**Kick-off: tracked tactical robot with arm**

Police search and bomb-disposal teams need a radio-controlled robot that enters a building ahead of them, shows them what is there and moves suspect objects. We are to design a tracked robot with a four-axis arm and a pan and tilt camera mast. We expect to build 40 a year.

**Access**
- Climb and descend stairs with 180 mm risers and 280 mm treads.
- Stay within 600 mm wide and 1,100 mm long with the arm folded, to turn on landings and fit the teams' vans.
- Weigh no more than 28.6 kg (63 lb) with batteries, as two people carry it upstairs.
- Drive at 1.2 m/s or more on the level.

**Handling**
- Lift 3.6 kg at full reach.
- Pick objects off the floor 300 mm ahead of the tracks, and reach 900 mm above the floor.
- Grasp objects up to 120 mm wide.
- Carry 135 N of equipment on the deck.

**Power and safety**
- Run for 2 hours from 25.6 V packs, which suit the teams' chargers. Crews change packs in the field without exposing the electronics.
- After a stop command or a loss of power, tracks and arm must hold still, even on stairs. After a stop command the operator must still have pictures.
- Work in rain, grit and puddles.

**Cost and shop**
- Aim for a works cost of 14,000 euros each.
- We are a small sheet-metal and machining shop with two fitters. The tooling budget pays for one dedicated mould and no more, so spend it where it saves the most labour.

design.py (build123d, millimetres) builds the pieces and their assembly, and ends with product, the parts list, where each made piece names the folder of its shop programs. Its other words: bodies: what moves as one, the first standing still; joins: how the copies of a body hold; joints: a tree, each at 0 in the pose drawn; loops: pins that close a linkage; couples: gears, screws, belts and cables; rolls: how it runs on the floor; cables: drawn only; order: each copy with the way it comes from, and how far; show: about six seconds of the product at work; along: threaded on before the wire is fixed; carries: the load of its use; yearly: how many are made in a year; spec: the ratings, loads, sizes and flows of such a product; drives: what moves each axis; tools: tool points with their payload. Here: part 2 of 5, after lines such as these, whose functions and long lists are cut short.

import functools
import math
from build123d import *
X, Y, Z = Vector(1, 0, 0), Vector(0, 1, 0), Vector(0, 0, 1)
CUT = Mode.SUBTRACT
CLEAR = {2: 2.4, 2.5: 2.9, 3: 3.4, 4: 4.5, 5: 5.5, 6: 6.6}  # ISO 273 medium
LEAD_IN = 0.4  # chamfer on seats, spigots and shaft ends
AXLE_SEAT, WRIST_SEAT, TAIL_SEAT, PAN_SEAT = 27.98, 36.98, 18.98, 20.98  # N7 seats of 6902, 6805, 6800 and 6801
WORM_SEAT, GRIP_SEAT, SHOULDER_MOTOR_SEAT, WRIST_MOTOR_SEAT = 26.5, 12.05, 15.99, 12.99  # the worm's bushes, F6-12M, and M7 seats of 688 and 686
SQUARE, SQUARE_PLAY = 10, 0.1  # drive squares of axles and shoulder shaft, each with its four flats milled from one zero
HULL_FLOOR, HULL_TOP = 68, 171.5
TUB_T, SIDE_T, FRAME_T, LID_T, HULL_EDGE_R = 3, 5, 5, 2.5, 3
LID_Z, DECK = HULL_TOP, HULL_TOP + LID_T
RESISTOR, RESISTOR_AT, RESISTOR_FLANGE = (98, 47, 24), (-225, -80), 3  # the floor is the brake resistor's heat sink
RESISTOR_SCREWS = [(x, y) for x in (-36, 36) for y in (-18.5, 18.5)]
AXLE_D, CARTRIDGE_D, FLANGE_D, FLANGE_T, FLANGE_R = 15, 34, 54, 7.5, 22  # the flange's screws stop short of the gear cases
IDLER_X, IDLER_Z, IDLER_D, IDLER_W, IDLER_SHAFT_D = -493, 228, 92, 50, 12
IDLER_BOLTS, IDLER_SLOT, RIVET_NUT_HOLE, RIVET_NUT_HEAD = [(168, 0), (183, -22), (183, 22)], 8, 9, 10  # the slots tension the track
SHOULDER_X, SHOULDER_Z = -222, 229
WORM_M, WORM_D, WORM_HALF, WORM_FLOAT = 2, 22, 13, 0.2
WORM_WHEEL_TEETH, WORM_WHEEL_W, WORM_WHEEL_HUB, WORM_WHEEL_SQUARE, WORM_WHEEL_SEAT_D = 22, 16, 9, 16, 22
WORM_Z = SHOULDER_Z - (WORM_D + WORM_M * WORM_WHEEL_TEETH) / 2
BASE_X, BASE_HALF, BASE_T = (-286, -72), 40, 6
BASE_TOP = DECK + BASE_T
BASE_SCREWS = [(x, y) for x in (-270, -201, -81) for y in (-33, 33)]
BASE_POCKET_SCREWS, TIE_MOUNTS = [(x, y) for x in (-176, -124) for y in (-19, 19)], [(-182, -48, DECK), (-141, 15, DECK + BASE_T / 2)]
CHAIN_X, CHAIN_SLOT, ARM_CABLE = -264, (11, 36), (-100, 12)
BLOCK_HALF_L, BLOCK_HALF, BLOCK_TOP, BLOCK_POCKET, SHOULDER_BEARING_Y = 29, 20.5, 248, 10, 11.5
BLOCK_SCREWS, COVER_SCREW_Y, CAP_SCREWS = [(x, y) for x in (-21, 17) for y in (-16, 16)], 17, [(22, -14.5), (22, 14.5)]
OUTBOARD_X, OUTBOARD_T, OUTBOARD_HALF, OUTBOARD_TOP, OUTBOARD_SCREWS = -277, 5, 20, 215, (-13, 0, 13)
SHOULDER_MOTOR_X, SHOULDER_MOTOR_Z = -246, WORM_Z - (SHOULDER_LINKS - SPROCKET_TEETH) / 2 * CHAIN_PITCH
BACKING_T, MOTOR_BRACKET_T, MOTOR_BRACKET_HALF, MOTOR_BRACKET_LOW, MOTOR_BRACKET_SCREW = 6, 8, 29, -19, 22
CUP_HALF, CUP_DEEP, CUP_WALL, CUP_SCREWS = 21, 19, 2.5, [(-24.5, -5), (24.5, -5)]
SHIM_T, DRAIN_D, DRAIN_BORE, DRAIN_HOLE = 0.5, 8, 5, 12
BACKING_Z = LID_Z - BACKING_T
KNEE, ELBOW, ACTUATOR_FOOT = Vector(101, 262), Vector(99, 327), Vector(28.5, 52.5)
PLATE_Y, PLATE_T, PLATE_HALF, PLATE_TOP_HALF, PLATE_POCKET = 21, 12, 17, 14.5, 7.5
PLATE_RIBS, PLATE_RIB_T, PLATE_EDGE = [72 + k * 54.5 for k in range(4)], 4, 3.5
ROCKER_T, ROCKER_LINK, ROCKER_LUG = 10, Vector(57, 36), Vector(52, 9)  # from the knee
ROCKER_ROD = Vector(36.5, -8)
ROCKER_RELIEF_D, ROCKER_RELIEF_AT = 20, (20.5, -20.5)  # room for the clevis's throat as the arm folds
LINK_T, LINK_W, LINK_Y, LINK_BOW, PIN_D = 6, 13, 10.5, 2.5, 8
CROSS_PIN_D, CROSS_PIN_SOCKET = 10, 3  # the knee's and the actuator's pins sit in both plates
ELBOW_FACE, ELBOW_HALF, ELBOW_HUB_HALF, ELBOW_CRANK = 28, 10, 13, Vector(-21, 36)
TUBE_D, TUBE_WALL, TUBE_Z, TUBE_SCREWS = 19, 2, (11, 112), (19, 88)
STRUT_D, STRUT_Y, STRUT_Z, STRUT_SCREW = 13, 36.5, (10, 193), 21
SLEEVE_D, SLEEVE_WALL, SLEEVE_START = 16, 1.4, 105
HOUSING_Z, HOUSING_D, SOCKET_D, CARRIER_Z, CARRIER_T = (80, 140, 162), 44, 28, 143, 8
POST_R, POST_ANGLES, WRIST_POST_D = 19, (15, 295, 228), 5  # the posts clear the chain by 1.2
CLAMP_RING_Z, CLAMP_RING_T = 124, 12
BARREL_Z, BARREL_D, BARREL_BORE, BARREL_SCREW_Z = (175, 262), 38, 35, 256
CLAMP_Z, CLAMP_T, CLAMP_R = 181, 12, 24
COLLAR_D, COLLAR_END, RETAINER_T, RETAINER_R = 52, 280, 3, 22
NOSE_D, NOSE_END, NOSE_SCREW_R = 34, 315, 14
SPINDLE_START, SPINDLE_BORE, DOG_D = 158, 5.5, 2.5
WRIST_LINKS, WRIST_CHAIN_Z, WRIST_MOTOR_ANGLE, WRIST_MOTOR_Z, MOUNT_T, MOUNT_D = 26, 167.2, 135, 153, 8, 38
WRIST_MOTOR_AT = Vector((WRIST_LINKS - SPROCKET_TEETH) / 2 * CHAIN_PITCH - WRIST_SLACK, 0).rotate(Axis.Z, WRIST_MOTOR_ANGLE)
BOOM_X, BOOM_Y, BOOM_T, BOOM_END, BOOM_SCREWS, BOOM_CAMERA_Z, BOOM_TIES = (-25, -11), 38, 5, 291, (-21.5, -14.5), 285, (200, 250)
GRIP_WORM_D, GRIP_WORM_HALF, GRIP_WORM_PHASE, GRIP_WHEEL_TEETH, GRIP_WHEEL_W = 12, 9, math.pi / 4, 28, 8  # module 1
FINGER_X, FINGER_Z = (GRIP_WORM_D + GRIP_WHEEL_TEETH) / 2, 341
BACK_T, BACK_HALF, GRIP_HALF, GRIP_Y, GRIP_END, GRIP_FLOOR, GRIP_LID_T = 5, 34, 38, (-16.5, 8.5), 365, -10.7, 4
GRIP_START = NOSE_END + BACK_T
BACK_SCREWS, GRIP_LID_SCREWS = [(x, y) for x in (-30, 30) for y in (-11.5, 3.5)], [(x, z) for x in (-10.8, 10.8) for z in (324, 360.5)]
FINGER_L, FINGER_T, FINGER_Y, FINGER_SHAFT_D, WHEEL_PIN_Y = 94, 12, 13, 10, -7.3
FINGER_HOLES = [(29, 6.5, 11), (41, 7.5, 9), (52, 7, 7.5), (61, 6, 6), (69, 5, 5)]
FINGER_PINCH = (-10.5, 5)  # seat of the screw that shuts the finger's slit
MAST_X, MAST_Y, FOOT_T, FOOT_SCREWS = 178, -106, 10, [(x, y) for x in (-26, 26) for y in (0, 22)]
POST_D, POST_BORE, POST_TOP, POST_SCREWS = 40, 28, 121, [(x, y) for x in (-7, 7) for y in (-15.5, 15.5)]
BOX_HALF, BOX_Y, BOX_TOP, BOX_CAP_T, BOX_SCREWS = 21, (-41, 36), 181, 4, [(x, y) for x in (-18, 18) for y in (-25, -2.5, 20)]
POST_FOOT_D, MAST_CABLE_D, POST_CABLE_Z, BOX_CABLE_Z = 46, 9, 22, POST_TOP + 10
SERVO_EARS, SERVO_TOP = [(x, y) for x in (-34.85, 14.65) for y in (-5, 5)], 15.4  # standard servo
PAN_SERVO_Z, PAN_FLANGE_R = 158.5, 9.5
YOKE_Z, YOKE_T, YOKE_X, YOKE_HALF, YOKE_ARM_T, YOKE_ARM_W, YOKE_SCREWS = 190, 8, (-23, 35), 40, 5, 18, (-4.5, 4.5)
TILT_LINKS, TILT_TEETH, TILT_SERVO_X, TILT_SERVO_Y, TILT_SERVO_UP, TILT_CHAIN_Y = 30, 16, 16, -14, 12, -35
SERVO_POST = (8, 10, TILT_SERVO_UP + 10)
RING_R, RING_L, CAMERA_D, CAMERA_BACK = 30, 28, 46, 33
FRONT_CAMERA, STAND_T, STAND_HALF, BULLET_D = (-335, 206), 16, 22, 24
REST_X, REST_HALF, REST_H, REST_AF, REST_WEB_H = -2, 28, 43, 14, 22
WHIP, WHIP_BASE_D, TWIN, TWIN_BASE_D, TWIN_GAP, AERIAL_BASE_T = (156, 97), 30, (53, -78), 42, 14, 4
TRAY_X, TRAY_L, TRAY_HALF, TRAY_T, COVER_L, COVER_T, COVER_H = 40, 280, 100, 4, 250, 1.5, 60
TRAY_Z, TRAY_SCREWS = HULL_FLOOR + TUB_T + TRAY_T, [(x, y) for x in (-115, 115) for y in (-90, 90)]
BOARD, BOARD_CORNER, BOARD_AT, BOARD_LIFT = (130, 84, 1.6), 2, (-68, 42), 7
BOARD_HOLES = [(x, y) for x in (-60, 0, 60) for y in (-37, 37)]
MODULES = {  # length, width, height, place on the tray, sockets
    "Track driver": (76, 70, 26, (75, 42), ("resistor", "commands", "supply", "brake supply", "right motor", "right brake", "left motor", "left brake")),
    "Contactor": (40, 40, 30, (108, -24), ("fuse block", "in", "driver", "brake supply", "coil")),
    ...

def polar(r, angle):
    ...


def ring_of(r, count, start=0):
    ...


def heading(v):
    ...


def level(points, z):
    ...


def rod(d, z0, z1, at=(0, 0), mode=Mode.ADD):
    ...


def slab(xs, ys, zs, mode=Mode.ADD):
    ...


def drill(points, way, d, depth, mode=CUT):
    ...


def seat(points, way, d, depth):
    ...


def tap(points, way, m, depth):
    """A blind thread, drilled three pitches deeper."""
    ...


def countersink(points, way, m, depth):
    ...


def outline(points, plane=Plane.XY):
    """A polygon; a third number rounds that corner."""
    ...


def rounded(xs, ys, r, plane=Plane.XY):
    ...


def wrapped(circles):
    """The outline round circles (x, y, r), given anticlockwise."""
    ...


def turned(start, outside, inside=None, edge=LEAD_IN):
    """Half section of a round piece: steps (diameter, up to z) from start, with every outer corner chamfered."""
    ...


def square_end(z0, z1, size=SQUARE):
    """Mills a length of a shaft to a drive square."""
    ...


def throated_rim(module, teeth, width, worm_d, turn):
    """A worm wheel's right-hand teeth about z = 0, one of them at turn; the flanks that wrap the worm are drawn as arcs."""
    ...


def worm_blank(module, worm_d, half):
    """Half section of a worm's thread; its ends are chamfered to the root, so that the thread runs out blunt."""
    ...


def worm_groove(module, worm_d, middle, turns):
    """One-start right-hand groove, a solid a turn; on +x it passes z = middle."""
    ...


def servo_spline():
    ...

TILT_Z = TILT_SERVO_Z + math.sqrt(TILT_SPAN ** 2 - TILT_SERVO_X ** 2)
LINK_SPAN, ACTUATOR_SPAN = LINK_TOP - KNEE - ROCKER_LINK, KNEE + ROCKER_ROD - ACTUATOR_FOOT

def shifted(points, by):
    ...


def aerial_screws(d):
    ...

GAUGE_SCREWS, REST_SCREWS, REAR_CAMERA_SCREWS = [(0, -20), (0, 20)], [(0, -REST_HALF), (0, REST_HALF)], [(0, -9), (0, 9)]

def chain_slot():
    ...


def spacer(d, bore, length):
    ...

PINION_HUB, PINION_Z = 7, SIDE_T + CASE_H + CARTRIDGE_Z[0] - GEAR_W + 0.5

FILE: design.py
# ================================================================ shoulder
def make_arm_base():
    with BuildPart() as base:
        (x0, x1), half, notch = BASE_X, BASE_HALF, OUTBOARD_HALF + 3
        extrude(outline([(x0, -half, 5), (x1, -half, 5), (x1, half, 5), (x0, half, 5), (x0, notch, 1), (OUTBOARD_X, notch, 2.5), (OUTBOARD_X, -notch, 2.5), (x0, -notch, 1)]), BASE_T)
        extrude(rounded((-186, -88), (-25, 25), 6, Plane.XY.offset(BASE_T / 2)), BASE_T, mode=CUT)
        extrude(chain_slot(), BASE_T, mode=CUT)
        drill(level(BASE_SCREWS, 0), Z, CLEAR[4], BASE_T)
        countersink(level(shifted(BLOCK_SCREWS, (SHOULDER_X, 0)), 0), Z, 5, BASE_T)
        drill([(*ARM_CABLE, 0)], Z, 16, BASE_T)
        countersink(level(BASE_POCKET_SCREWS, BASE_T / 2), -Z, 3, BASE_T / 2)
        drill([(OUTBOARD_X, y, BASE_T / 2) for y in OUTBOARD_SCREWS], X, 3, 9)
    return base.part


def make_backing_plate():
    with BuildPart() as plate:
        extrude(rounded((BASE_X[0] + 6, BASE_X[1]), (-BASE_HALF, BASE_HALF), 5), BACKING_T)
        extrude(rounded((-236, -88), (-24, 24), 6), BACKING_T, mode=CUT)
        extrude(rounded((SHOULDER_MOTOR_X - 1, -230), (-14, 14), 1.5), BACKING_T, mode=CUT)  # room for the motor
        extrude(chain_slot(), BACKING_T, mode=CUT)
        drill(level(BASE_SCREWS, 0), Z, 4, BACKING_T)
        countersink([(SHOULDER_MOTOR_X - MOTOR_BRACKET_T / 2, s * MOTOR_BRACKET_SCREW, BACKING_T) for s in (-1, 1)], -Z, 4, BACKING_T)
    return plate.part


MOTOR_BRACKET_TOP, BOSS_SEAT = BACKING_Z - SHIM_T - SHOULDER_MOTOR_Z, 3


def under_backing(half, low, r, z=0):
    return outline([(-half, MOTOR_BRACKET_TOP), (-half, low, r), (half, low, r), (half, MOTOR_BRACKET_TOP)], Plane.XY.offset(z))


def make_motor_bracket():
    with BuildPart() as bracket:  # its origin is the motor's face
        extrude(under_backing(MOTOR_BRACKET_HALF, MOTOR_BRACKET_LOW, 6), MOTOR_BRACKET_T)
        seat([(0, 0, 0)], Z, 25.1, BOSS_SEAT)
        seat([(0, 0, BOSS_SEAT)], Z, SHOULDER_MOTOR_SEAT, MOTOR_BRACKET_T - BOSS_SEAT)  # a sealed 688 takes the chain's pull off the gearbox
        drill(level(ring_of(16, 4, 45), 0), Z, CLEAR[4], MOTOR_BRACKET_T)
        drill(level(CUP_SCREWS, 0), Z, 3, MOTOR_BRACKET_T)
        tap([(s * MOTOR_BRACKET_SCREW, MOTOR_BRACKET_TOP, MOTOR_BRACKET_T / 2) for s in (-1, 1)], -Y, 4, 11.5)
    return bracket.part


def make_chain_shim():
    with BuildPart() as shim:  # chosen from 0.2 to 1 to set the chain's slack, and thicker as it wears
        slab((-MOTOR_BRACKET_T / 2, MOTOR_BRACKET_T / 2), (-MOTOR_BRACKET_HALF, MOTOR_BRACKET_HALF), (0, SHIM_T))
        drill([(0, s * MOTOR_BRACKET_SCREW, 0) for s in (-1, 1)], Z, CLEAR[4], SHIM_T)
    return shim.part


def make_chain_cup():
    drain, length = (0, MOTOR_BRACKET_LOW + CUP_WALL, SHOULDER_MOTOR_X - MOTOR_BRACKET_T - CHAIN_X), SHOULDER_MOTOR_Z + MOTOR_BRACKET_LOW + CUP_WALL - HULL_FLOOR + 1
    with BuildPart() as cup:  # it shuts the chain's slot off from the hull, and drains through the floor
        extrude(under_backing(MOTOR_BRACKET_HALF, MOTOR_BRACKET_LOW, 6), 3)
        extrude(under_backing(CUP_HALF, MOTOR_BRACKET_LOW, 6), CUP_DEEP)
        drill([drain], -Y, DRAIN_D, length, Mode.ADD)
        chamfer(cup.edges().group_by(Axis.Y)[0], 0.8)
        drill([drain], -Y, DRAIN_BORE, length)
        extrude(under_backing(CUP_HALF - CUP_WALL, MOTOR_BRACKET_LOW + CUP_WALL, 6 - CUP_WALL), CUP_DEEP - CUP_WALL, mode=CUT)
        drill(level(CUP_SCREWS, 0), Z, CLEAR[3], 3)
    return cup.part


def make_shoulder_block():
    with BuildPart() as block:  # its origin lies on the shoulder's axis
        foot, top, worm, end = BASE_TOP - SHOULDER_Z, BLOCK_TOP - SHOULDER_Z, WORM_Z - SHOULDER_Z, BLOCK_HALF_L
        extrude(rounded((-end, end), (-BLOCK_HALF, BLOCK_HALF), 1, Plane.XY.offset(foot)), top - foot)
        extrude(rounded((-26.5, 26.5), (-BLOCK_POCKET, BLOCK_POCKET), 5.5, Plane.XY.offset(-17.5)), top + 17.5, mode=CUT)
        extrude(rounded((-19, 19), (-BLOCK_POCKET, BLOCK_POCKET), 5.5, Plane.XY.offset(worm + 2)), top - worm, mode=CUT)
        seat([(end, 0, worm)], -X, WORM_SEAT, 2 * end - 2.5)
        drill([(-end, 0, worm)], X, 17, 3)
        for s in (-1, 1):
            seat([(0, s * BLOCK_HALF, 0)], -s * Y, AXLE_SEAT, BLOCK_HALF - SHOULDER_BEARING_Y)
        drill([(0, -BLOCK_HALF, 0)], Y, 25, 2 * BLOCK_HALF)
        tap(level(BLOCK_SCREWS, foot), Z, 5, 9.5)
        tap([(end, s * COVER_SCREW_Y, worm + 2) for s in (-1, 1)], -X, 4, 9.5)
        tap(level(CAP_SCREWS, top), -Z, 3, 7)
    return block.part


def make_shoulder_cap():
    with BuildPart() as cap:
        end = BLOCK_HALF_L
        extrude(outline([(-end, 0), (end, 0), (end, 10), (14, 10, 4), (6, 17, 4), (-17, 17, 8), (-end - 2, 5), (-end - 2, 2), (-end, 2)], Plane.XZ), BLOCK_HALF, both=True)
        drill([(0, -BLOCK_POCKET, SHOULDER_Z - BLOCK_TOP)], Y, 52, 2 * BLOCK_POCKET)  # room for the worm wheel
        countersink(level(CAP_SCREWS, 10), -Z, 3, 10)
    return cap.part


def make_worm_cover():
    with BuildPart() as cover:
        extrude(rounded((-BLOCK_HALF, BLOCK_HALF), (-15, 15), 3), 4)
        rod(WORM_SEAT - 0.1, -2.5, 0)
        rod(16, -2.5, -1, mode=CUT)
        drill([(s * COVER_SCREW_Y, 2, 0) for s in (-1, 1)], Z, CLEAR[4], 4)
    return cover.part


def make_outboard_plate():
    with BuildPart() as plate:  # its origin lies on the worm's axis
        extrude(rounded((-OUTBOARD_HALF, OUTBOARD_HALF), (DECK + 0.2 - WORM_Z, OUTBOARD_TOP - WORM_Z), 1), OUTBOARD_T)
        rod(12, 0, OUTBOARD_T, mode=CUT)
        drill([(x, DECK + BASE_T / 2 - WORM_Z, 0) for x in OUTBOARD_SCREWS], Z, 3.2, OUTBOARD_T)
    return plate.part


WORM_BUSH_Z, WORM_BUSH_L = BLOCK_HALF_L - 9.5, 7
WORM_SHOULDER = WORM_BUSH_Z - 5 - WORM_FLOAT / 2  # against an F8-16M thrust bearing at each end
WORM_NOSE = SHOULDER_X - OUTBOARD_X + OUTBOARD_T


def make_shoulder_worm():
    with BuildPart() as worm:  # z points forward from under the shoulder; the thread is hardened
        revolve(turned(-WORM_BUSH_Z - WORM_BUSH_L, [(7.96, -WORM_SHOULDER - 3), (8, -WORM_SHOULDER), (11.7, WORM_SHOULDER), (8, WORM_SHOULDER + 3), (7.96, WORM_NOSE)]))
        revolve(worm_blank(WORM_M, WORM_D, WORM_HALF))
        for turn in worm_groove(WORM_M, WORM_D, 0, 3):
            add(turn, mode=CUT)
        drill([(-4, 0, SHOULDER_X - CHAIN_X - SPROCKET_PIN_Z)], X, 3, 8)  # for the sprocket's pin
    return worm.part


def make_worm_bush():
    return spacer(WORM_SEAT - 0.04, 8, WORM_BUSH_L)  # guides the worm and backs its thrust bearing


PLATE_LEAN = heading(KNEE)


def make_shoulder_wheel():
    with BuildPart() as wheel:  # 37 N m at full reach is 1680 N on the teeth: 134 MPa at the root and 450 on the flanks (DIN 3996 allows 660)
        add(throated_rim(WORM_M, WORM_WHEEL_TEETH, WORM_WHEEL_W, WORM_D, -90 - PLATE_LEAN))
        rod(30, -WORM_WHEEL_HUB, WORM_WHEEL_HUB)
        Box(WORM_WHEEL_SQUARE, WORM_WHEEL_SQUARE, 2 * WORM_WHEEL_HUB, mode=CUT)
    return wheel.part


def make_shoulder_shaft():
    with BuildPart() as shaft:
        hub, step, end = WORM_WHEEL_HUB - 0.1, PLATE_Y - 0.2, PLATE_Y + PLATE_T - 0.3
        revolve(turned(-end, [(13.6, -step), (AXLE_D, -hub), (WORM_WHEEL_SEAT_D, hub), (AXLE_D, step), (13.6, end)]))
        square_end(-hub, hub, WORM_WHEEL_SQUARE)
        for s in (-1, 1):
            square_end(*sorted((s * step, s * end)))
            tap([(0, 0, s * end)], -s * Z, 6, 12)
    return shaft.part


def make_shoulder_spacer():
    return spacer(19, 15.1, 2.5)


# ================================================================ upper arm; the left plate lies with the shoulder at its origin and the knee on +x
def on_plate(point):
    return Vector(point).rotate(Axis.Z, -PLATE_LEAN)


@functools.cache
def make_left_plate():
    knee, elbow, foot = on_plate(KNEE), on_plate(ELBOW), on_plate(ACTUATOR_FOOT)
    up = heading(elbow - knee)
    upper = lambda along, across, r=0: (*tuple(knee + Vector(along, across).rotate(Axis.Z, up))[:2], r)
    reach, top, kink = (elbow - knee).length, PLATE_TOP_HALF, PLATE_TOP_HALF * math.tan(math.radians(up / 2))
    inner = lambda x: PLATE_HALF - PLATE_EDGE - (PLATE_HALF - top) * x / knee.X
    with BuildPart() as plate:
        extrude(outline([(-20, -9, 2), (-10, -PLATE_HALF, 2), upper(-kink, -top, 20), upper(reach + top, -top, 12), upper(reach + top, top, 12),
                         upper(kink, top, 20), (-10, PLATE_HALF, 2), (-20, 9, 2)]), PLATE_T)
        floor, gap = Plane.XY.offset(PLATE_T - PLATE_POCKET), PLATE_RIB_T / math.sqrt(2)
        starts = [(20, 0)] + [(x + gap, 0.8) for x in PLATE_RIBS]
        ends = [(x - gap, 0.8) for x in PLATE_RIBS] + [(knee.X - 10, 0)]
        for (x0, k0), (x1, k1) in zip(starts, ends):  # pockets between slanted ribs
            a, b = inner(x0), inner(x1)
            extrude(outline([(x0 + k0 * a, -a, 3.2), (x1 + k1 * b, -b, 3.2), (x1 - k1 * b, b, 3.2), (x0 - k0 * a, a, 3.2)], floor), PLATE_POCKET, mode=CUT)
        extrude(outline([upper(9, -10, 5), upper(reach - 12, -10, 5), upper(reach - 12, 10, 5), upper(9, 10, 5)], floor), PLATE_POCKET, mode=CUT)
        slab((-SQUARE / 2, SQUARE / 2), (-SQUARE / 2, SQUARE / 2), (0, PLATE_T), CUT)
        drill([knee], Z, CLEAR[5], PLATE_T)
        drill([elbow], Z, 12, PLATE_T)
        seat([knee, foot], Z, CROSS_PIN_D, CROSS_PIN_SOCKET)
        drill([(0, PLATE_HALF, PLATE_T / 2)], -Y, 4, PLATE_HALF)  # a set screw takes up the square's play
    return plate.part


def make_right_plate():
    with BuildPart() as plate:
        add(mirror(make_left_plate(), Plane.XY, mode=Mode.PRIVATE))
    return plate.part


def make_elbow_pin():
    with BuildPart() as pin:
        half = PLATE_Y + PLATE_T
        revolve(turned(-half - 3, [(11.97, -half - 1.1), (11.5, -half), (11.97, half), (16, half + 1.5)], [(8, half + 1.5)], 0))  # DIN 471 groove
        chamfer(pin.edges().group_by(Axis.Z)[0] + pin.edges().group_by(Axis.Z)[-1], LEAD_IN)
    return pin.part


def cross_pin(d, length):
    with BuildPart() as pin:
        revolve(turned(-length / 2, [(d - 0.04, length / 2)]))
        if length < 30:
            rod(5, -length / 2, length / 2, mode=CUT)
        else:
            for s in (-1, 1):
                tap([(0, 0, s * length / 2)], -s * Z, 5, 10)
    return pin.part


LINK_PIN_L, CLEVIS_PIN_L = 2 * (LINK_Y + LINK_T) + 0.4, 20.4


def make_knee_pin():
    return cross_pin(CROSS_PIN_D, 2 * (PLATE_Y + CROSS_PIN_SOCKET))


def make_link_pin():
    return cross_pin(PIN_D, LINK_PIN_L)


def make_clevis_pin():
    return cross_pin(PIN_D, CLEVIS_PIN_L)


def make_actuator_pin():
    with BuildPart() as pin:
        half = PLATE_Y + CROSS_PIN_SOCKET - 0.2
        revolve(turned(-half, [(CROSS_PIN_D - 0.04, half)]))
    return pin.part


def make_elbow_spacer():
    return spacer(22, 12.1, PLATE_Y - ELBOW_HUB_HALF - 0.2)


def make_pin_spacer():
    return spacer(14, CROSS_PIN_D + 0.1, PLATE_Y - ROCKER_T / 2 - 0.2)


def make_link_spacer():
    return spacer(12, 8.1, LINK_Y - ROCKER_T / 2 - 0.2)


def make_rocker():
    with BuildPart() as rocker:
        link, lug, push = ROCKER_LINK, ROCKER_LUG, ROCKER_ROD
        extrude(wrapped([(0, 0, 9), (link.X, link.Y, 8)]), ROCKER_T)
        extrude(wrapped([(lug.X, lug.Y, 7), (lug.X - 5, link.Y - 6, 7)]), ROCKER_T)
        extrude(wrapped([(0, 0, 9), (push.X, push.Y, 7.5), (lug.X - 6, lug.Y + 2, 5), (lug.X - 5, link.Y - 6, 5)]), ROCKER_T)
        rod(ROCKER_RELIEF_D, 0, ROCKER_T, ROCKER_RELIEF_AT, CUT)
        rod(CROSS_PIN_D, 0, ROCKER_T, mode=CUT)
        drill([link, push], Z, PIN_D, ROCKER_T)
        drill([lug], Z, 5, ROCKER_T)  # accessory thread
    return rocker.part


def make_elbow_link():
    with BuildPart() as link:  # bowed to pass behind the elbow's hub
        span = LINK_SPAN.length
        extrude(wrapped([(0, 0, LINK_W / 2), (span / 2, -LINK_BOW, LINK_W / 2)]), LINK_T)
        extrude(wrapped([(span / 2, -LINK_BOW, LINK_W / 2), (span, 0, LINK_W / 2)]), LINK_T)
        drill([(0, 0, 0), (span, 0, 0)], Z, PIN_D, LINK_T)
    return link.part


def make_elbow_block():
    with BuildPart() as block:  # x runs along the forearm and z across it
        crank, top = ELBOW_CRANK, STRUT_Y + 8.5
        extrude(wrapped([(0, 0, 13), (ELBOW_FACE - 1, -12, 1), (ELBOW_FACE - 1, top - 1, 1), (crank.X, crank.Y, 8), (-33, 10, 6)]), ELBOW_HALF, both=True)
        extrude(wrapped([(0, 0, 13), (ELBOW_FACE - 1, -12, 1), (ELBOW_FACE - 1, 12, 1)]), ELBOW_HUB_HALF, both=True)
        through = lambda x, y, d: rod(d, -ELBOW_HUB_HALF, ELBOW_HUB_HALF, (x, y), CUT)
        through(0, 0, 14)
        through(crank.X, crank.Y, PIN_D)
        for hole in ((-3, 27, 20), (18, 21, 10), (-23.5, 13, 14)):
            through(*hole)
        for y, d, start, screw in ((0, TUBE_D, TUBE_Z[0], TUBE_SCREWS[0]), (STRUT_Y, STRUT_D, STRUT_Z[0], STRUT_SCREW)):
            through(screw, y, CLEAR[4])
            seat([(ELBOW_FACE, y, 0)], -X, d + 0.05, ELBOW_FACE - start)
    return block.part


# ================================================================ forearm and wrist; z = 0 is the elbow's axis
def tube(d, wall, span, screws=()):
    with BuildPart() as piece:
        rod(d, *span)
        rod(d - 2 * wall, *span, mode=CUT)
        for z, m, way in screws:
            drill([Z * z - way * d], way, CLEAR[m], 2 * d)
    return piece.part


def make_forearm_tube():
    return tube(TUBE_D, TUBE_WALL, TUBE_Z, [(z, 4, X) for z in TUBE_SCREWS])


def make_strut():
    return tube(STRUT_D, TUBE_WALL, STRUT_Z, [(STRUT_SCREW, 4, X), (WRIST_MOTOR_Z + MOUNT_T / 2, 3, Y), (CLAMP_Z + CLAMP_T / 2, 3, Y), (CLAMP_Z + CLAMP_T / 2, 3, X)])


def make_strut_sleeve():
    return tube(SLEEVE_D, SLEEVE_WALL, (SLEEVE_START, WRIST_MOTOR_Z))


CARRIER_ANGLES, CABLE_ENTRY_Z = (40, 330), 118


def make_wrist_housing():
    with BuildPart() as housing:
        start, step, end = HOUSING_Z
        revolve(turned(start, [(SOCKET_D, step), (HOUSING_D, end)], [(TUBE_D + 0.05, TUBE_Z[1]), (16, CARRIER_Z), (28, end)]))
        drill([polar(POST_R, a) + Z * end for a in POST_ANGLES], -Z, CLEAR[3], end - step)
        drill([(0, 0, TUBE_SCREWS[1])], X, CLEAR[4], SOCKET_D / 2)
        drill([(0, 0, TUBE_SCREWS[1])], -X, 4, SOCKET_D / 2)
        for a in CARRIER_ANGLES:
            drill([Z * (CARRIER_Z + CARRIER_T / 2)], polar(1, a), CLEAR[3], HOUSING_D)
        drill([Z * CABLE_ENTRY_Z], Y, 8, SOCKET_D)
    return housing.part


def make_slip_ring_carrier():
    with BuildPart() as carrier:
        revolve(turned(0, [(27.9, CARRIER_T)], [(12.5, CARRIER_T)]))
        for a in CARRIER_ANGLES:
            drill([Z * CARRIER_T / 2], polar(1, a), 3, 14)
    return carrier.part


def pinch(r, out, thick, turn=0):
    """Lug, slit and M4 screw of a pinch clamp, out from its bore of radius r; unturned, the lug stands on -y."""
    plane = Plane.XY.rotated((0, 0, turn))
    extrude(rounded((-8, 8), (-out - 5, -r), 2, plane), thick)
    rod(2 * r, 0, thick, mode=CUT)
    extrude(rounded((-1.7, 1.7), (-out - 6, 2 - r), 0, plane), thick, mode=CUT)
    drill([plane.from_local_coords((0, -out, thick / 2))], plane.x_dir, CLEAR[4], 20)
    drill([plane.from_local_coords((0, -out, thick / 2))], -plane.x_dir, 4, 20)


def make_housing_clamp():
    with BuildPart() as clamp:  # a mount for accessories
        rod(SOCKET_D + 6, 0, CLAMP_RING_T)
        pinch(SOCKET_D / 2, 21, CLAMP_RING_T)
    return clamp.part


def make_barrel():
    with BuildPart() as barrel:
        start, end = BARREL_Z
        revolve(turned(start, [(HOUSING_D, CLAMP_Z), (BARREL_D, end)], [(TAIL_SEAT, start + 5), (16, start + 9), (BARREL_BORE, end)]))
        posts = [polar(POST_R, a) + Z * start for a in POST_ANGLES]
        drill(posts, Z, 3, CLAMP_Z - start)
        drill(posts, Z, 2.5, 8.5)  # the tap drill runs out under the clamp
        with Locations(*[post + Z * 8.5 for post in posts]):
            Cone(1.25, 0, 0.8, align=(Align.CENTER, Align.CENTER, Align.MIN), mode=CUT)
        for a in BARREL_ANGLES:
            drill([Z * BARREL_SCREW_Z], polar(1, a), CLEAR[3], BARREL_D)
    return barrel.part


BARREL_ANGLES, CLAMP_LUG, CLAMP_TURN = [90 + k * 60 for k in range(6)], 27, 90


def make_barrel_clamp():
    with BuildPart() as clamp:
        rod(2 * CLAMP_R, 0, CLAMP_T)
        extrude(outline([(20, 10), (BOOM_X[0], 0), (BOOM_X[0], BOOM_Y), (-10, BOOM_Y), (-10, STRUT_Y + 10, 5), (10, STRUT_Y + 10, 5), (10, 30, 4), (20, 24, 4)]), CLAMP_T)
        rod(STRUT_D + 0.05, 0, CLAMP_T, (0, STRUT_Y), CUT)
        pinch(BARREL_D / 2, CLAMP_LUG, CLAMP_T, CLAMP_TURN)
        strut_screw(CLAMP_T / 2)
        drill([(0, STRUT_Y, CLAMP_T / 2)], X, 3, 10)
        tap([(x, BOOM_Y, CLAMP_T / 2) for x in BOOM_SCREWS], -Y, 3, 7)
    return clamp.part


def strut_screw(z):
    """Holes for a screw down through the strut."""
    drill([(0, STRUT_Y + 10, z)], -Y, CLEAR[3], 10)
    drill([(0, STRUT_Y, z)], -Y, 3, 20)


def make_motor_mount():
    with BuildPart() as mount:  # its saddle on the housing takes the chain's pull
        motor = WRIST_MOTOR_AT
        extrude(outline([(-10, STRUT_Y + 10), (10, STRUT_Y + 10, 5), (10, 15), (-21, 6, 1), (motor.X - 11, motor.Y - 13)]), MOUNT_T)
        rod(MOUNT_D, 0, MOUNT_T, (motor.X, motor.Y))
        rod(HOUSING_D + 0.1, 0, MOUNT_T, mode=CUT)
        rod(STRUT_D + 0.05, 0, MOUNT_T, (0, STRUT_Y), CUT)
        rod(16.1, 0, BOSS_SEAT, (motor.X, motor.Y), CUT)
        seat([motor + Z * MOUNT_T], -Z, WRIST_MOTOR_SEAT, MOUNT_T - BOSS_SEAT)  # a 686 takes the chain's pull off the gearbox
        countersink(level(shifted(ring_of(13, 4, WRIST_MOTOR_ANGLE + 45), tuple(motor)), MOUNT_T), -Z, 3, MOUNT_T)
        strut_screw(MOUNT_T / 2)
        tap([motor + polar(MOUNT_D / 2, WRIST_MOTOR_ANGLE) + Z * MOUNT_T / 2], -polar(1, WRIST_MOTOR_ANGLE), 3, 7)  # accessory thread
    return mount.part


def make_wrist_collar():
    with BuildPart() as collar:
        revolve(turned(BARREL_Z[1] - 12, [(BARREL_BORE - 0.04, BARREL_Z[1]), (COLLAR_D, COLLAR_END)], [(26, COLLAR_END - 8), (33, COLLAR_END - 7), (WRIST_SEAT, COLLAR_END)]))
        tap(level(ring_of(RETAINER_R, 4, 45), COLLAR_END), -Z, 3, 7)
        for a in BARREL_ANGLES:
            drill([Z * BARREL_SCREW_Z], polar(1, a), 3, BARREL_D)
    return collar.part


def make_bearing_retainer():
    with BuildPart() as ring:
        revolve(turned(0, [(COLLAR_D - 1, RETAINER_T)], [(35, RETAINER_T)], 0))
        drill(level(ring_of(RETAINER_R, 4, 45), 0), Z, CLEAR[3], RETAINER_T)
    return ring.part


def make_spindle():
    with BuildPart() as spindle:
        revolve(turned(SPINDLE_START, [(10, 212), (25, COLLAR_END), (28.5, COLLAR_END + 3.5), (NOSE_D, NOSE_END)], [(SPINDLE_BORE, 221), (22.5, NOSE_END)]))
        tap(level(ring_of(NOSE_SCREW_R, 4, 45), NOSE_END), -Z, 3, 8)
        for s in (-1, 1):  # the sprocket's dog points turn it and hold it in
            drill([Z * (WRIST_CHAIN_Z + SPROCKET_PIN_Z)], polar(s, WRIST_MOTOR_ANGLE), DOG_D, 6)
    return spindle.part


def make_camera_boom():
    with BuildPart() as boom:  # it lies flat, x along the forearm
        half = (BOOM_X[1] - BOOM_X[0]) / 2
        extrude(rounded((CLAMP_Z, BOOM_END), (-half, half), 1.5), BOOM_T)
        drill([(CLAMP_Z + CLAMP_T / 2, x - BOOM_X[0] - half, 0) for x in BOOM_SCREWS] + [(BOOM_CAMERA_Z, 0, 0)], Z, CLEAR[3], BOOM_T)
    return boom.part


# ================================================================ gripper
def make_gripper_back():
    with BuildPart() as back:
        extrude(rounded((-BACK_HALF, BACK_HALF), GRIP_Y, 2), BACK_T)
        rod(NOSE_D + 4, 0, BACK_T)
        rod(10.1, 0, 2.2, mode=CUT)
        rod(CLEAR[4], 0, BACK_T, mode=CUT)
        drill(level(ring_of(8.5, 4), BACK_T), -Z, CLEAR[2], BACK_T)  # grip motor
        drill(level(ring_of(8.5, 4), BACK_T), -Z, 4.2, 2.2)
        countersink(level(ring_of(NOSE_SCREW_R, 4, 45), BACK_T), -Z, 3, BACK_T)
        drill(level(BACK_SCREWS, 0), Z, CLEAR[3], BACK_T)
    return back.part


def gripper_plan(z):
    """Seen from above: x along the forearm from the finger pivots."""
    back, front = GRIP_START - FINGER_Z, GRIP_END - FINGER_Z
    return outline([(back, -BACK_HALF), (-7, -GRIP_HALF, 10), (9, -GRIP_HALF, 10), (front, -22, 8), (front, 22, 8), (9, GRIP_HALF, 10), (-7, GRIP_HALF, 10), (back, BACK_HALF)], Plane.XY.offset(z))


GRIP_SEAT_END, GRIP_BUSH_L = 361.5, 6
GRIP_BUSH_Z = GRIP_SEAT_END - GRIP_BUSH_L
GRIP_BEARING_Z = GRIP_BUSH_Z - 4.5
FINGER_PIVOTS = [(0, -FINGER_X), (0, FINGER_X)]


def make_gripper_case():
    with BuildPart() as case:
        (low, top), back = GRIP_Y, GRIP_START - FINGER_Z
        extrude(gripper_plan(low), top - low)
        drill(level(FINGER_PIVOTS, top), -Z, GRIP_WHEEL_TEETH + 3.4, top - GRIP_FLOOR)
        extrude(rounded((-13, 13), (-12, 12), 4.5, Plane.XY.offset(GRIP_FLOOR)), top - GRIP_FLOOR, mode=CUT)
        seat(level(FINGER_PIVOTS, GRIP_FLOOR), -Z, FINGER_SHAFT_D, 4.3)
        drill([(back, 0, 0)], X, 14.5, 12)
        drill([(back, 0, 0)], X, GRIP_SEAT, GRIP_SEAT_END - GRIP_START)  # an F6-12M takes the worm's thrust as the fingers close, and the bush behind it the side load of a single finger
        tap([(back, x, y) for x, y in BACK_SCREWS], X, 3, 4)
        tap([(z - FINGER_Z, x, top) for x, z in GRIP_LID_SCREWS], -Z, 3, 5)
    return case.part


def make_gripper_lid():
    with BuildPart() as lid:
        extrude(gripper_plan(0), GRIP_LID_T)
        drill(level(FINGER_PIVOTS, 0), Z, FINGER_SHAFT_D, GRIP_LID_T)
        countersink([(z - FINGER_Z, x, GRIP_LID_T) for x, z in GRIP_LID_SCREWS], -Z, 3, GRIP_LID_T)
    return lid.part


GRIP_WORM_SHOULDER, GRIP_WORM_END = GRIP_BEARING_Z - FINGER_Z, GRIP_SEAT_END - 0.5 - FINGER_Z
GRIP_JOURNALS = [(6, GRIP_WORM_SHOULDER + 3), (5.96, GRIP_WORM_END)]  # diameter, up to z: the thrust bearing's seat and the bush's journal, both ground

def make_grip_worm(grinding_stock=0):
    with BuildPart() as worm:  # z = 0 lies between the finger pivots; the thread is hardened
        start, journals = GRIP_START + 1 - FINGER_Z, [(d + 2 * grinding_stock, z) for d, z in GRIP_JOURNALS]
        revolve(turned(start, [(9.3, GRIP_WORM_SHOULDER)] + journals, [(4, start + 9), (0, GRIP_WORM_END)]))
        revolve(worm_blank(1, GRIP_WORM_D, GRIP_WORM_HALF))
        for turn in worm_groove(1, GRIP_WORM_D, GRIP_WORM_PHASE, 4):
            add(turn, mode=CUT)
        drill([(0, 0, start + 4)], X, 3, 5)
    return worm.part


def make_finger_wheel():
    with BuildPart() as wheel:
        add(throated_rim(1, GRIP_WHEEL_TEETH, GRIP_WHEEL_W, GRIP_WORM_D, 90 / GRIP_WHEEL_TEETH))
        rod(16, GRIP_FLOOR + 0.1, GRIP_Y[1] - 0.1)
        rod(FINGER_SHAFT_D, GRIP_FLOOR, GRIP_Y[1], mode=CUT)
        drill([(0, -8, WHEEL_PIN_Y)], Y, 3, 16)
    return wheel.part


def make_finger_shaft():
    with BuildPart() as shaft:
        revolve(turned(GRIP_FLOOR - 4, [(FINGER_SHAFT_D - 0.04, FINGER_Y + FINGER_T)]))
        drill([(0, -6, z) for z in (WHEEL_PIN_Y, FINGER_Y + FINGER_T / 2)], Y, 3, 12)
    return shaft.part


def make_finger():
    with BuildPart() as finger:
        grip = [(18, -8.5), (30, -5.5), (41, -3.5), (51, -2.5), (60, -2), (67, -1.6), (73, -1.4), (79, -1.2), (84, -1.1), (89, -1), (FINGER_L, -1)]
        with BuildSketch():
            with BuildLine():
                Polyline((-2, 11), (-5.8, FINGER_PINCH[1]), (-15, FINGER_PINCH[1]), (-15, -5), (-8, -11), (6, -11), grip[0])
                for a, b in zip(grip, grip[1:]):  # scallops
                    SagittaArc(a, b, 0.12 * (b[0] - a[0]))
                Line(grip[-1], (FINGER_L, 5))
                ThreePointArc((FINGER_L, 5), (42, 16.5), (-2, 11))
            make_face()
        extrude(amount=FINGER_T / 2, both=True)
        for x, y, d in [(0, 0, FINGER_SHAFT_D)] + FINGER_HOLES:
            rod(d, -FINGER_T / 2, FINGER_T / 2, (x, y), CUT)
        drill([(0, -11, 0)], Y, 3, 24)
        slab((-16, 0), (-1.7, 1.7), (-FINGER_T / 2, FINGER_T / 2), CUT)  # as wide as a cutter
        drill([(FINGER_PINCH[0], 0, 0)], Y, CLEAR[4], FINGER_PINCH[1])
        drill([(FINGER_PINCH[0], 0, 0)], -Y, 4, 12)
    return finger.part


# ================================================================ mast; z = 0 is the deck
POST_FOOT_SCREWS = ring_of(18.5, 3)


def make_mast_foot():
    with BuildPart() as foot:
        extrude(outline([(-32, -23, 3), (32, -23, 3), (32, 28, 3), (-12, 28, 3), (-12, 47, 2), (-36, 47, 2), (-36, 26, 1), (-32, 26, 1)]), FOOT_T)
        drill(level(FOOT_SCREWS, 0), Z, 4, FOOT_T)
        countersink(level(POST_FOOT_SCREWS, 0), Z, 4, FOOT_T)
    return foot.part


def make_mast_post():
    with BuildPart() as post:
        revolve(turned(FOOT_T, [(POST_FOOT_D, 30), (POST_D - 1.5, 38), (POST_D, 88), (POST_D + 1, POST_TOP)], [(POST_BORE, POST_TOP)], 0.8))
        tap(level(POST_FOOT_SCREWS, FOOT_T), Z, 4, 9.5)
        tap(level(POST_SCREWS, POST_TOP), -Z, 3, 8)
        drill([(0, 0, POST_CABLE_Z)], Y, MAST_CABLE_D, POST_FOOT_D / 2 + 1)
    return post.part


def make_pan_box():
    with BuildPart() as box:
        extrude(rounded((-BOX_HALF, BOX_HALF), BOX_Y, 1, Plane.XY.offset(POST_TOP)), BOX_TOP - POST_TOP)
        extrude(rounded((6 - BOX_HALF, BOX_HALF - 6), (BOX_Y[0] + 2.5, BOX_Y[1] - 2.5), 6.5, Plane.XY.offset(POST_TOP + 5)), BOX_TOP, mode=CUT)
        rod(22, POST_TOP, BOX_TOP, mode=CUT)
        drill(level(POST_SCREWS, POST_TOP), Z, CLEAR[3], 5)
        tap(level(BOX_SCREWS, BOX_TOP), -Z, 2.5, 6)
        drill([(BOX_HALF, 0, BOX_CABLE_Z)], -X, MAST_CABLE_D, 7)
    return box.part


PAN_CAP_Z = (BOX_TOP - 8, BOX_TOP + BOX_CAP_T)
PAN_EARS = [(-y, x) for x, y in SERVO_EARS]


def make_pan_cap():
    with BuildPart() as cap:
        low, top = PAN_CAP_Z
        extrude(rounded((-BOX_HALF, BOX_HALF), BOX_Y, 1, Plane.XY.offset(BOX_TOP)), BOX_CAP_T)
        extrude(rounded((6.1 - BOX_HALF, BOX_HALF - 6.1), (BOX_Y[0] + 2.6, BOX_Y[1] - 2.6), 6.5, Plane.XY.offset(low)), top - low)
        seat([(0, 0, top)], -Z, PAN_SEAT, 5)
        seat([(0, 0, low)], Z, PAN_SEAT, 5)
        rod(18, low, top, mode=CUT)
        drill(level(BOX_SCREWS, BOX_TOP), Z, CLEAR[2.5], BOX_CAP_T)
        tap(level(PAN_EARS, low), Z, 3, 7.5)
    return cap.part


def make_pan_shaft():
    with BuildPart() as shaft:
        (low, top), spline = PAN_CAP_Z, PAN_SERVO_Z + SERVO_TOP
        revolve(turned(spline - 3, [(12, low - 1.1), (11.5, low), (12, top), (14.8, top + 0.5), (26, YOKE_Z)], edge=0))
        chamfer(shaft.edges().group_by(Axis.Z)[0], LEAD_IN)
        extrude(outline(servo_spline()), YOKE_Z, mode=CUT)
        drill(level(ring_of(PAN_FLANGE_R, 3, 90), YOKE_Z), -Z, 3, YOKE_Z - top)
    return shaft.part


TILT_POSTS = [TILT_SERVO_X + x for x, _ in SERVO_EARS[::2]]


def make_yoke_base():
    with BuildPart() as base:
        extrude(rounded(YOKE_X, (-YOKE_HALF, YOKE_HALF), 2), YOKE_T)
        extrude(rounded((TILT_SERVO_X - 13, TILT_SERVO_X + 13), (-YOKE_HALF - 4, TILT_CHAIN_Y + 5.5), 3.5, Plane.XY.offset(YOKE_T - 3.6)), YOKE_T, mode=CUT)  # room for the chain
        countersink(level(ring_of(PAN_FLANGE_R, 3, 90), YOKE_T), -Z, 3, YOKE_T)
        countersink([(x, TILT_SERVO_Y + 5, 0) for x in TILT_POSTS], Z, 3, YOKE_T)
        for s in (-1, 1):
            tap([(x, s * YOKE_HALF, YOKE_SCREW_Z) for x in YOKE_SCREWS], -s * Y, 2.5, 7)
        tap([(YOKE_X[0], 0, YOKE_T / 2)], X, 2.5, 6)  # accessory thread
    return base.part


YOKE_SCREW_Z = 2.3


def make_yoke_arm():
    with BuildPart() as arm:  # its origin lies on the tilt axis
        foot, half = YOKE_Z - TILT_Z, YOKE_ARM_W / 2
        extrude(outline([(-half, foot - 2), (half, foot - 2), (half, 4), (4, 9), (-4, 9), (-half, 4)]), YOKE_ARM_T)
        rod(6.05, 0, YOKE_ARM_T, mode=CUT)
        rod(3, 0, YOKE_ARM_T, (0, -27), CUT)
        drill([(x, foot + YOKE_SCREW_Z, 0) for x in YOKE_SCREWS], Z, 2.7, YOKE_ARM_T)
    return arm.part


def make_servo_post():
    with BuildPart() as post:
        slab((-SERVO_POST[0] / 2, SERVO_POST[0] / 2), (0, SERVO_POST[1]), (0, SERVO_POST[2]))
        drill([(0, 0, TILT_SERVO_UP + y) for _, y in SERVO_EARS[:2]], Y, 3, 10)
        tap([(0, 5, 0)], Z, 3, 5)
    return post.part


def make_camera_ring():
    with BuildPart() as ring:  # z points along the camera, x up
        with BuildSketch() as shape:
            Circle(RING_R - 1)
            Rectangle(22, 2 * RING_R)
            with Locations((RING_R - 3, 0)):
                Rectangle(14, 16)
            fillet([v for v in shape.vertices() if abs(math.hypot(v.X, v.Y) - RING_R + 1) < 0.01 and v.Y], 3.2)
            Circle(CAMERA_D / 2, mode=CUT)
            with Locations((RING_R - 3, 0)):
                Rectangle(16, 6.5, mode=CUT)
        extrude(amount=RING_L / 2, both=True)
        drill([(RING_PINCH, 0, 0)], -Y, CLEAR[3], 12)
        drill([(RING_PINCH, 0, 0)], Y, 3, 12)
        drill([(RING_PINCH, -8, 0)], -Y, 6, 12)
        drill([(0, -RING_R, 0)], Y, 5, 2 * RING_R)
        drill([(0, -RING_R, z) for z in (-RING_SCREW, RING_SCREW)], Y, 3, 8)
    return ring.part


RING_SCREW, RING_PINCH = 7.5, RING_R + 1


def make_tilt_spacer():
    return spacer(12, 6.1, YOKE_HALF - RING_R - 0.2)


# ================================================================ deck fittings and electronics
STAND_H = FRONT_CAMERA[1] - HULL_TOP
STAND_SCREW = STAND_HALF - 5


def make_camera_stand():
    with BuildPart() as stand:  # its origin lies on the camera's axis
        extrude(outline([(-STAND_HALF - 2, -STAND_H), (STAND_HALF + 2, -STAND_H), (STAND_HALF, -0.5), (-STAND_HALF, -0.5)]), STAND_T / 2, both=True)
        rod(BULLET_D, -STAND_T / 2, STAND_T / 2, mode=CUT)
        tap([(s * STAND_SCREW, -0.5, 0) for s in (-1, 1)], -Y, 4, 9)
        tap([(x, -STAND_H, 0) for _, x in REAR_CAMERA_SCREWS], Y, 4, 9)
    return stand.part


def make_camera_cap():
    with BuildPart() as cap:
        with BuildSketch() as shape:
            Circle(BULLET_D / 2 + 3.5)
            Rectangle(2 * STAND_HALF, 10)
            split(bisect_by=Plane.ZX.offset(0.5))
            fillet([v for v in shape.vertices() if abs(v.Y - 5) < 0.01 and abs(v.X) < STAND_HALF - 1], 2.2)
            Circle(BULLET_D / 2, mode=CUT)
        extrude(amount=STAND_T / 2, both=True)
        drill([(s * STAND_SCREW, 0, 0) for s in (-1, 1)], Y, CLEAR[4], 5)
        drill([(s * STAND_SCREW, 5, 0) for s in (-1, 1)], Y, 8, 10)
    return cap.part


def make_arm_rest():
    with BuildPart() as rest:  # the arm's plates lie on its posts when it is stowed
        post = shifted(ring_of(REST_AF / math.sqrt(3), 6, -60), (0, REST_HALF))
        extrude(outline([(s * x, s * y, 5.2 * (y < REST_HALF - 1)) for s in (1, -1) for x, y in post]), REST_WEB_H)
        for s in (-1, 1):
            extrude(outline([(s * x, s * y) for x, y in post]), REST_H)
        tap(level(REST_SCREWS, 0), Z, 5, 11)
        tap(level(REST_SCREWS, REST_H), -Z, 4, 11)
    return rest.part


def aerial_base(d, studs):
    with BuildPart() as base:
        rod(d, 0, AERIAL_BASE_T)
        drill(level(aerial_screws(d), 0), Z, 3, AERIAL_BASE_T)
        drill(level(studs, 0), Z, 5, AERIAL_BASE_T)
    return base.part


def make_whip_base():
    return aerial_base(WHIP_BASE_D, [(0, 0)])


def make_twin_base():
    return aerial_base(TWIN_BASE_D, [(-TWIN_GAP / 2, 0), (TWIN_GAP / 2, 0)])


MODULE_SCREWS = {name: [(x + s * (length / 2 + 4), y) for s in (-1, 1)] for name, (length, _, _, (x, y), _) in MODULES.items()}
TRAY_INSERTS = shifted(BOARD_HOLES, BOARD_AT) + sum(MODULE_SCREWS.values(), [])


def make_electronics_tray():
    with BuildPart() as tray:
        extrude(rounded((-TRAY_L / 2, TRAY_L / 2), (-TRAY_HALF, TRAY_HALF), 3), TRAY_T)
        drill(level(TRAY_SCREWS, 0), Z, CLEAR[4], TRAY_T)
        drill(level(TRAY_INSERTS, 0), Z, 4, TRAY_T)  # M3 heat-set inserts
    return tray.part


def make_electronics_cover():
    with BuildPart() as cover:  # on four pillars; it comes off upward through the hatch
        extrude(rounded((-COVER_L / 2, COVER_L / 2), (-TRAY_HALF, TRAY_HALF), 6), COVER_T)
        drill(level(TRAY_SCREWS, 0), Z, CLEAR[4], COVER_T)
    return cover.part


def make_arm_board():
    with BuildPart() as board:
        extrude(rounded((-BOARD[0] / 2, BOARD[0] / 2), (-BOARD[1] / 2, BOARD[1] / 2), BOARD_CORNER), BOARD[2])
        drill(level(BOARD_HOLES, 0), Z, 3.2, BOARD[2])
    return board.part


# ================================================================ standard parts and bought units
HEADS = {"ISO4762": {2: (3.8, 2), 3: (5.5, 3), 4: (7, 4), 5: (8.5, 5), 6: (10, 6)}, "ISO7380": {2.5: (4.7, 1.4), 3: (5.7, 1.65), 4: (7.6, 2.2), 5: (9.5, 2.75), 6: (10.5, 3.3)}}


def hex_socket(af, top, depth):
    extrude(outline(ring_of(af / math.sqrt(3), 6), Plane.XY.offset(top - depth)), depth, mode=CUT)


@functools.cache
def make_screw(standard, m, length):
    with BuildPart() as screw:
        tip = [(0, -length), (0.38 * m, -length), (m / 2, 0.12 * m - length)]
        if standard in HEADS:
            d, top = HEADS[standard][m]
            crown = [(d / 2, 0.9 * top), (d / 2 - 0.1 * top, top)] if standard == "ISO4762" else [(d / 2, 0.15 * top), (0.45 * d, 0.4 * top), (0.35 * d, 0.75 * top), (0.22 * d, top)]
            revolve(outline(tip + [(m / 2, 0), (d / 2, 0), *crown, (0, top)], Plane.XZ))
        else:
            top = 0
            revolve(outline(tip + ([(m / 2, -0.62 * m), (1.12 * m, 0)] if standard == "ISO10642" else [(m / 2, 0)]) + [(0, 0)], Plane.XZ))
        hex_socket({"ISO4762": 0.8, "ISO4026": 0.5}.get(standard, 0.62) * m, top, 0.35 * m)
    return screw.part


def make_shoulder_screw(length, thread):
    with BuildPart() as screw:  # 6 mm shoulder, M5
        revolve(turned(-length - thread, [(5, -length), (5.98, 0), (10, 4.5)], edge=0.3))
        hex_socket(3, 4.5, 2.5)
    return screw.part


def make_ring(d, bore, length):
    """Washer, shim, bush, spacer sleeve or spring pin."""
    with BuildPart() as ring:
        revolve(turned(0, [(d, length)], [(bore, length)], 0.3))
    return ring.part


def make_nut(af, bore, height):
    with BuildPart() as nut:
        extrude(outline(ring_of(af / math.sqrt(3), 6)), height)
        rod(bore, 0, height, mode=CUT)
    return nut.part


def make_m4_nut():
    with BuildPart() as nut:  # ISO 4032
        extrude(outline(ring_of(7 / math.sqrt(3), 6)), 3.2)
        revolve(outline([(2, 0), (3.5, 0), (4.1, 0.47), (4.1, 2.73), (3.5, 3.2), (2, 3.2)], Plane.XZ), mode=Mode.INTERSECT)
    return nut.part


def make_insert(m, length):
    with BuildPart() as insert:
        revolve(turned(-length, [(m + 1, 0)], [(m, 0)], 0))
    return insert.part


def make_rivet_nut():
    with BuildPart() as nut:  # M6 with a closed end, as set: its shank is upset behind the hull's side
        body_r = RIVET_NUT_HOLE / 2
        revolve(outline([(0, -21), (body_r - 0.4, -21), (body_r, -20.6), (body_r, body_r - RIVET_NUT_HEAD / 2), (RIVET_NUT_HEAD / 2, 0), (3.6, 0), (3.6, -8), (3, -8), (3, -19.5), (0, -19.5)], Plane.XZ))
        revolve(turned(-SIDE_T - 2.5, [(RIVET_NUT_HOLE + 3.5, -SIDE_T)], [(RIVET_NUT_HOLE - 1, -SIDE_T)]))
    return nut.part


def make_dog_screw():
    with BuildPart() as screw:  # ISO 4028 M4x5
        revolve(turned(-5, [(DOG_D - 0.1, -3), (4, 0)], edge=0.2))
        hex_socket(2, 0, 1.5)
    return screw.part


def make_bumper():
    with BuildPart() as bumper:
        revolve(turned(-8, [(4, 0), (11, 6)], [(0, 3), (6.5, 6)]))
    return bumper.part


def make_plug():
    """A sealed panel socket on an M16 bush, with its plug."""
    return make_round(-12, [(16, 0), (21, 3), (24, 14), (18, 26), (10, 32)])


def make_brake_resistor():
    length, width, height = RESISTOR
    with BuildPart() as resistor:
        slab((-length / 2, length / 2), (-width / 2, width / 2), (0, RESISTOR_FLANGE))
        extrude(rounded((-13.5, 13.5), (0, height), 3, Plane.YZ), length / 2, both=True)
        drill(level(RESISTOR_SCREWS, 0), Z, CLEAR[4], RESISTOR_FLANGE)
    return resistor.part


def make_round(start, steps):
    """Dowel, button, aerial or plug."""
    with BuildPart() as piece:
        revolve(turned(start, steps))
    return piece.part


def make_stop_contacts():
    with BuildPart() as block:
        slab((-8.8, 8.8), (-8.9, 8.9), (-28, -9.5))
        rod(12, -14, -9.5, mode=CUT)
    return block.part


def make_charge_jack():
    with BuildPart() as jack:
        revolve(turned(-14, [(12, 0), (13.8, 2)], [(0, -8), (6.3, 2)]))
    return jack.part


def make_rivet(grip):
    with BuildPart() as rivet:
        revolve(turned(-grip - 1.5, [(4.8, -grip), (3, 0), (5.2, 1.5)], edge=0.5))
    return rivet.part


THRUST_BEARINGS = {"F6-12M": (6, 12, 4.5), "F8-16M": (8, 16, 5)}
BEARINGS = {686: (6, 13, 5), 688: (8, 16, 5), 6800: (10, 19, 5), 6801: (12, 21, 5), 6902: (15, 28, 7), 6805: (25, 37, 7)}


@functools.cache
def make_bearing_ring(number, outer):
    bore, d, width = BEARINGS[number]
    split = bore + 0.32 * (d - bore)
    return make_ring(d, split + 0.5, width) if outer else make_ring(split, bore, width)


def make_thrust_washer(number, housing):
    """The shaft's washer, with the balls and their cage, or the housing's."""
    bore, d, height = THRUST_BEARINGS[number]
    with BuildPart() as washer:
        revolve(turned(0.7 * height, [(d, height)], [(bore + 0.2, height)], 0.2) if housing else turned(0, [(d - 0.2, 0.7 * height - 0.1)], [(bore, 0.7 * height - 0.1)], 0.2))
    return washer.part


def make_shaft_seal():
    with BuildPart() as seal:  # DIN 3760 18 x 28 x 7
        revolve(outline([(12.5, 0), (14, 0), (14, 7), (9.5, 7), (9, 3), (10, 2), (11, 5.5), (12.5, 5.5)], Plane.XZ))
    return seal.part


def make_circlip():
    with BuildPart() as clip:  # DIN 471 12 x 1
        rod(15.2, 0, 1, (-0.3, 0))
        slab((5, 9), (-3.4, 3.4), (0, 1))
        rod(11.5, 0, 1, mode=CUT)
        slab((0, 10), (-0.5, 0.5), (0, 1), CUT)
    return clip.part


def make_shaft_collar():
    with BuildPart() as collar:  # split, with its clamp screw sunk in the rim
        revolve(turned(0, [(28, 11)], [(IDLER_SHAFT_D, 11)], 0.6))
        slab((0, 15), (-0.5, 0.5), (0, 11), CUT)
        slab((-15, 0), (-0.5, 0.5), (9.5, 11), CUT)
        drill([(9.7, 4, 5.5)], Y, 7, 10)
    return collar.part


MOTORS = {  # diameter, gearbox and motor lengths, brake and encoder, boss, bolt circle, thread, first hole, shaft diameter and length
    "Track": (52, 53, 92, 24, 22, 40, 5, 45, 12, 26), "Shoulder": (42, 50, 67, 22, 25, 32, 4, 45, 8, 22),
    "Wrist": (32, 44, 52, 12, 16, 26, 3, 45, 6, 22), "Grip": (22, 38, 37, 10, 10, 17, 2, 0, 4, 14)}
BRAKE_D, BRAKE_L = 48, 14
SPROCKET_PIN_Z, SPROCKET_HUB = 4.4, 7.3
SHAFT_PINS = {"Shoulder": (3, SHOULDER_MOTOR_X - CHAIN_X - SPROCKET_PIN_Z), "Wrist": (2.5, WRIST_CHAIN_Z + SPROCKET_PIN_Z - WRIST_MOTOR_Z)}  # diameter, and how far from the motor's face


def make_gearmotor(name):
    d, gearbox, can, encoder, boss, circle, m, first, shaft, _ = MOTORS[name]
    with BuildPart() as motor:
        rear = -gearbox - can
        revolve(turned(rear - encoder, [(0.62 * d, rear), (d - 1.5, -gearbox), (d, 0), (boss, 2.5 if name == "Shoulder" else 2)]))
        if name == "Track":
            rod(BRAKE_D, rear - BRAKE_L, rear)
        drill(level(ring_of(circle / 2, 4, first), 0), -Z, m, 2 * m)
        rod(shaft + 0.2, -8, 3, mode=CUT)
    return motor.part


def make_motor_shaft(name):
    d, length = MOTORS[name][-2:]
    with BuildPart() as shaft:
        revolve(turned(-8, [(d, length)]))
        if name in SHAFT_PINS:
            pin, z = SHAFT_PINS[name]
            drill([(-d, 0, z)], X, pin, 2 * d)
        elif name == "Grip":
            slab((1.5, d), (-d, d), (5, length), CUT)
        else:
            rod(15, 2.5, PINION_Z - PINION_HUB)
            slab((4, 7.5), (-2, 2), (8, length - 1))  # its key, DIN 6885 4 x 4
            rod(5, length - 10, length, mode=CUT)
    return shaft.part
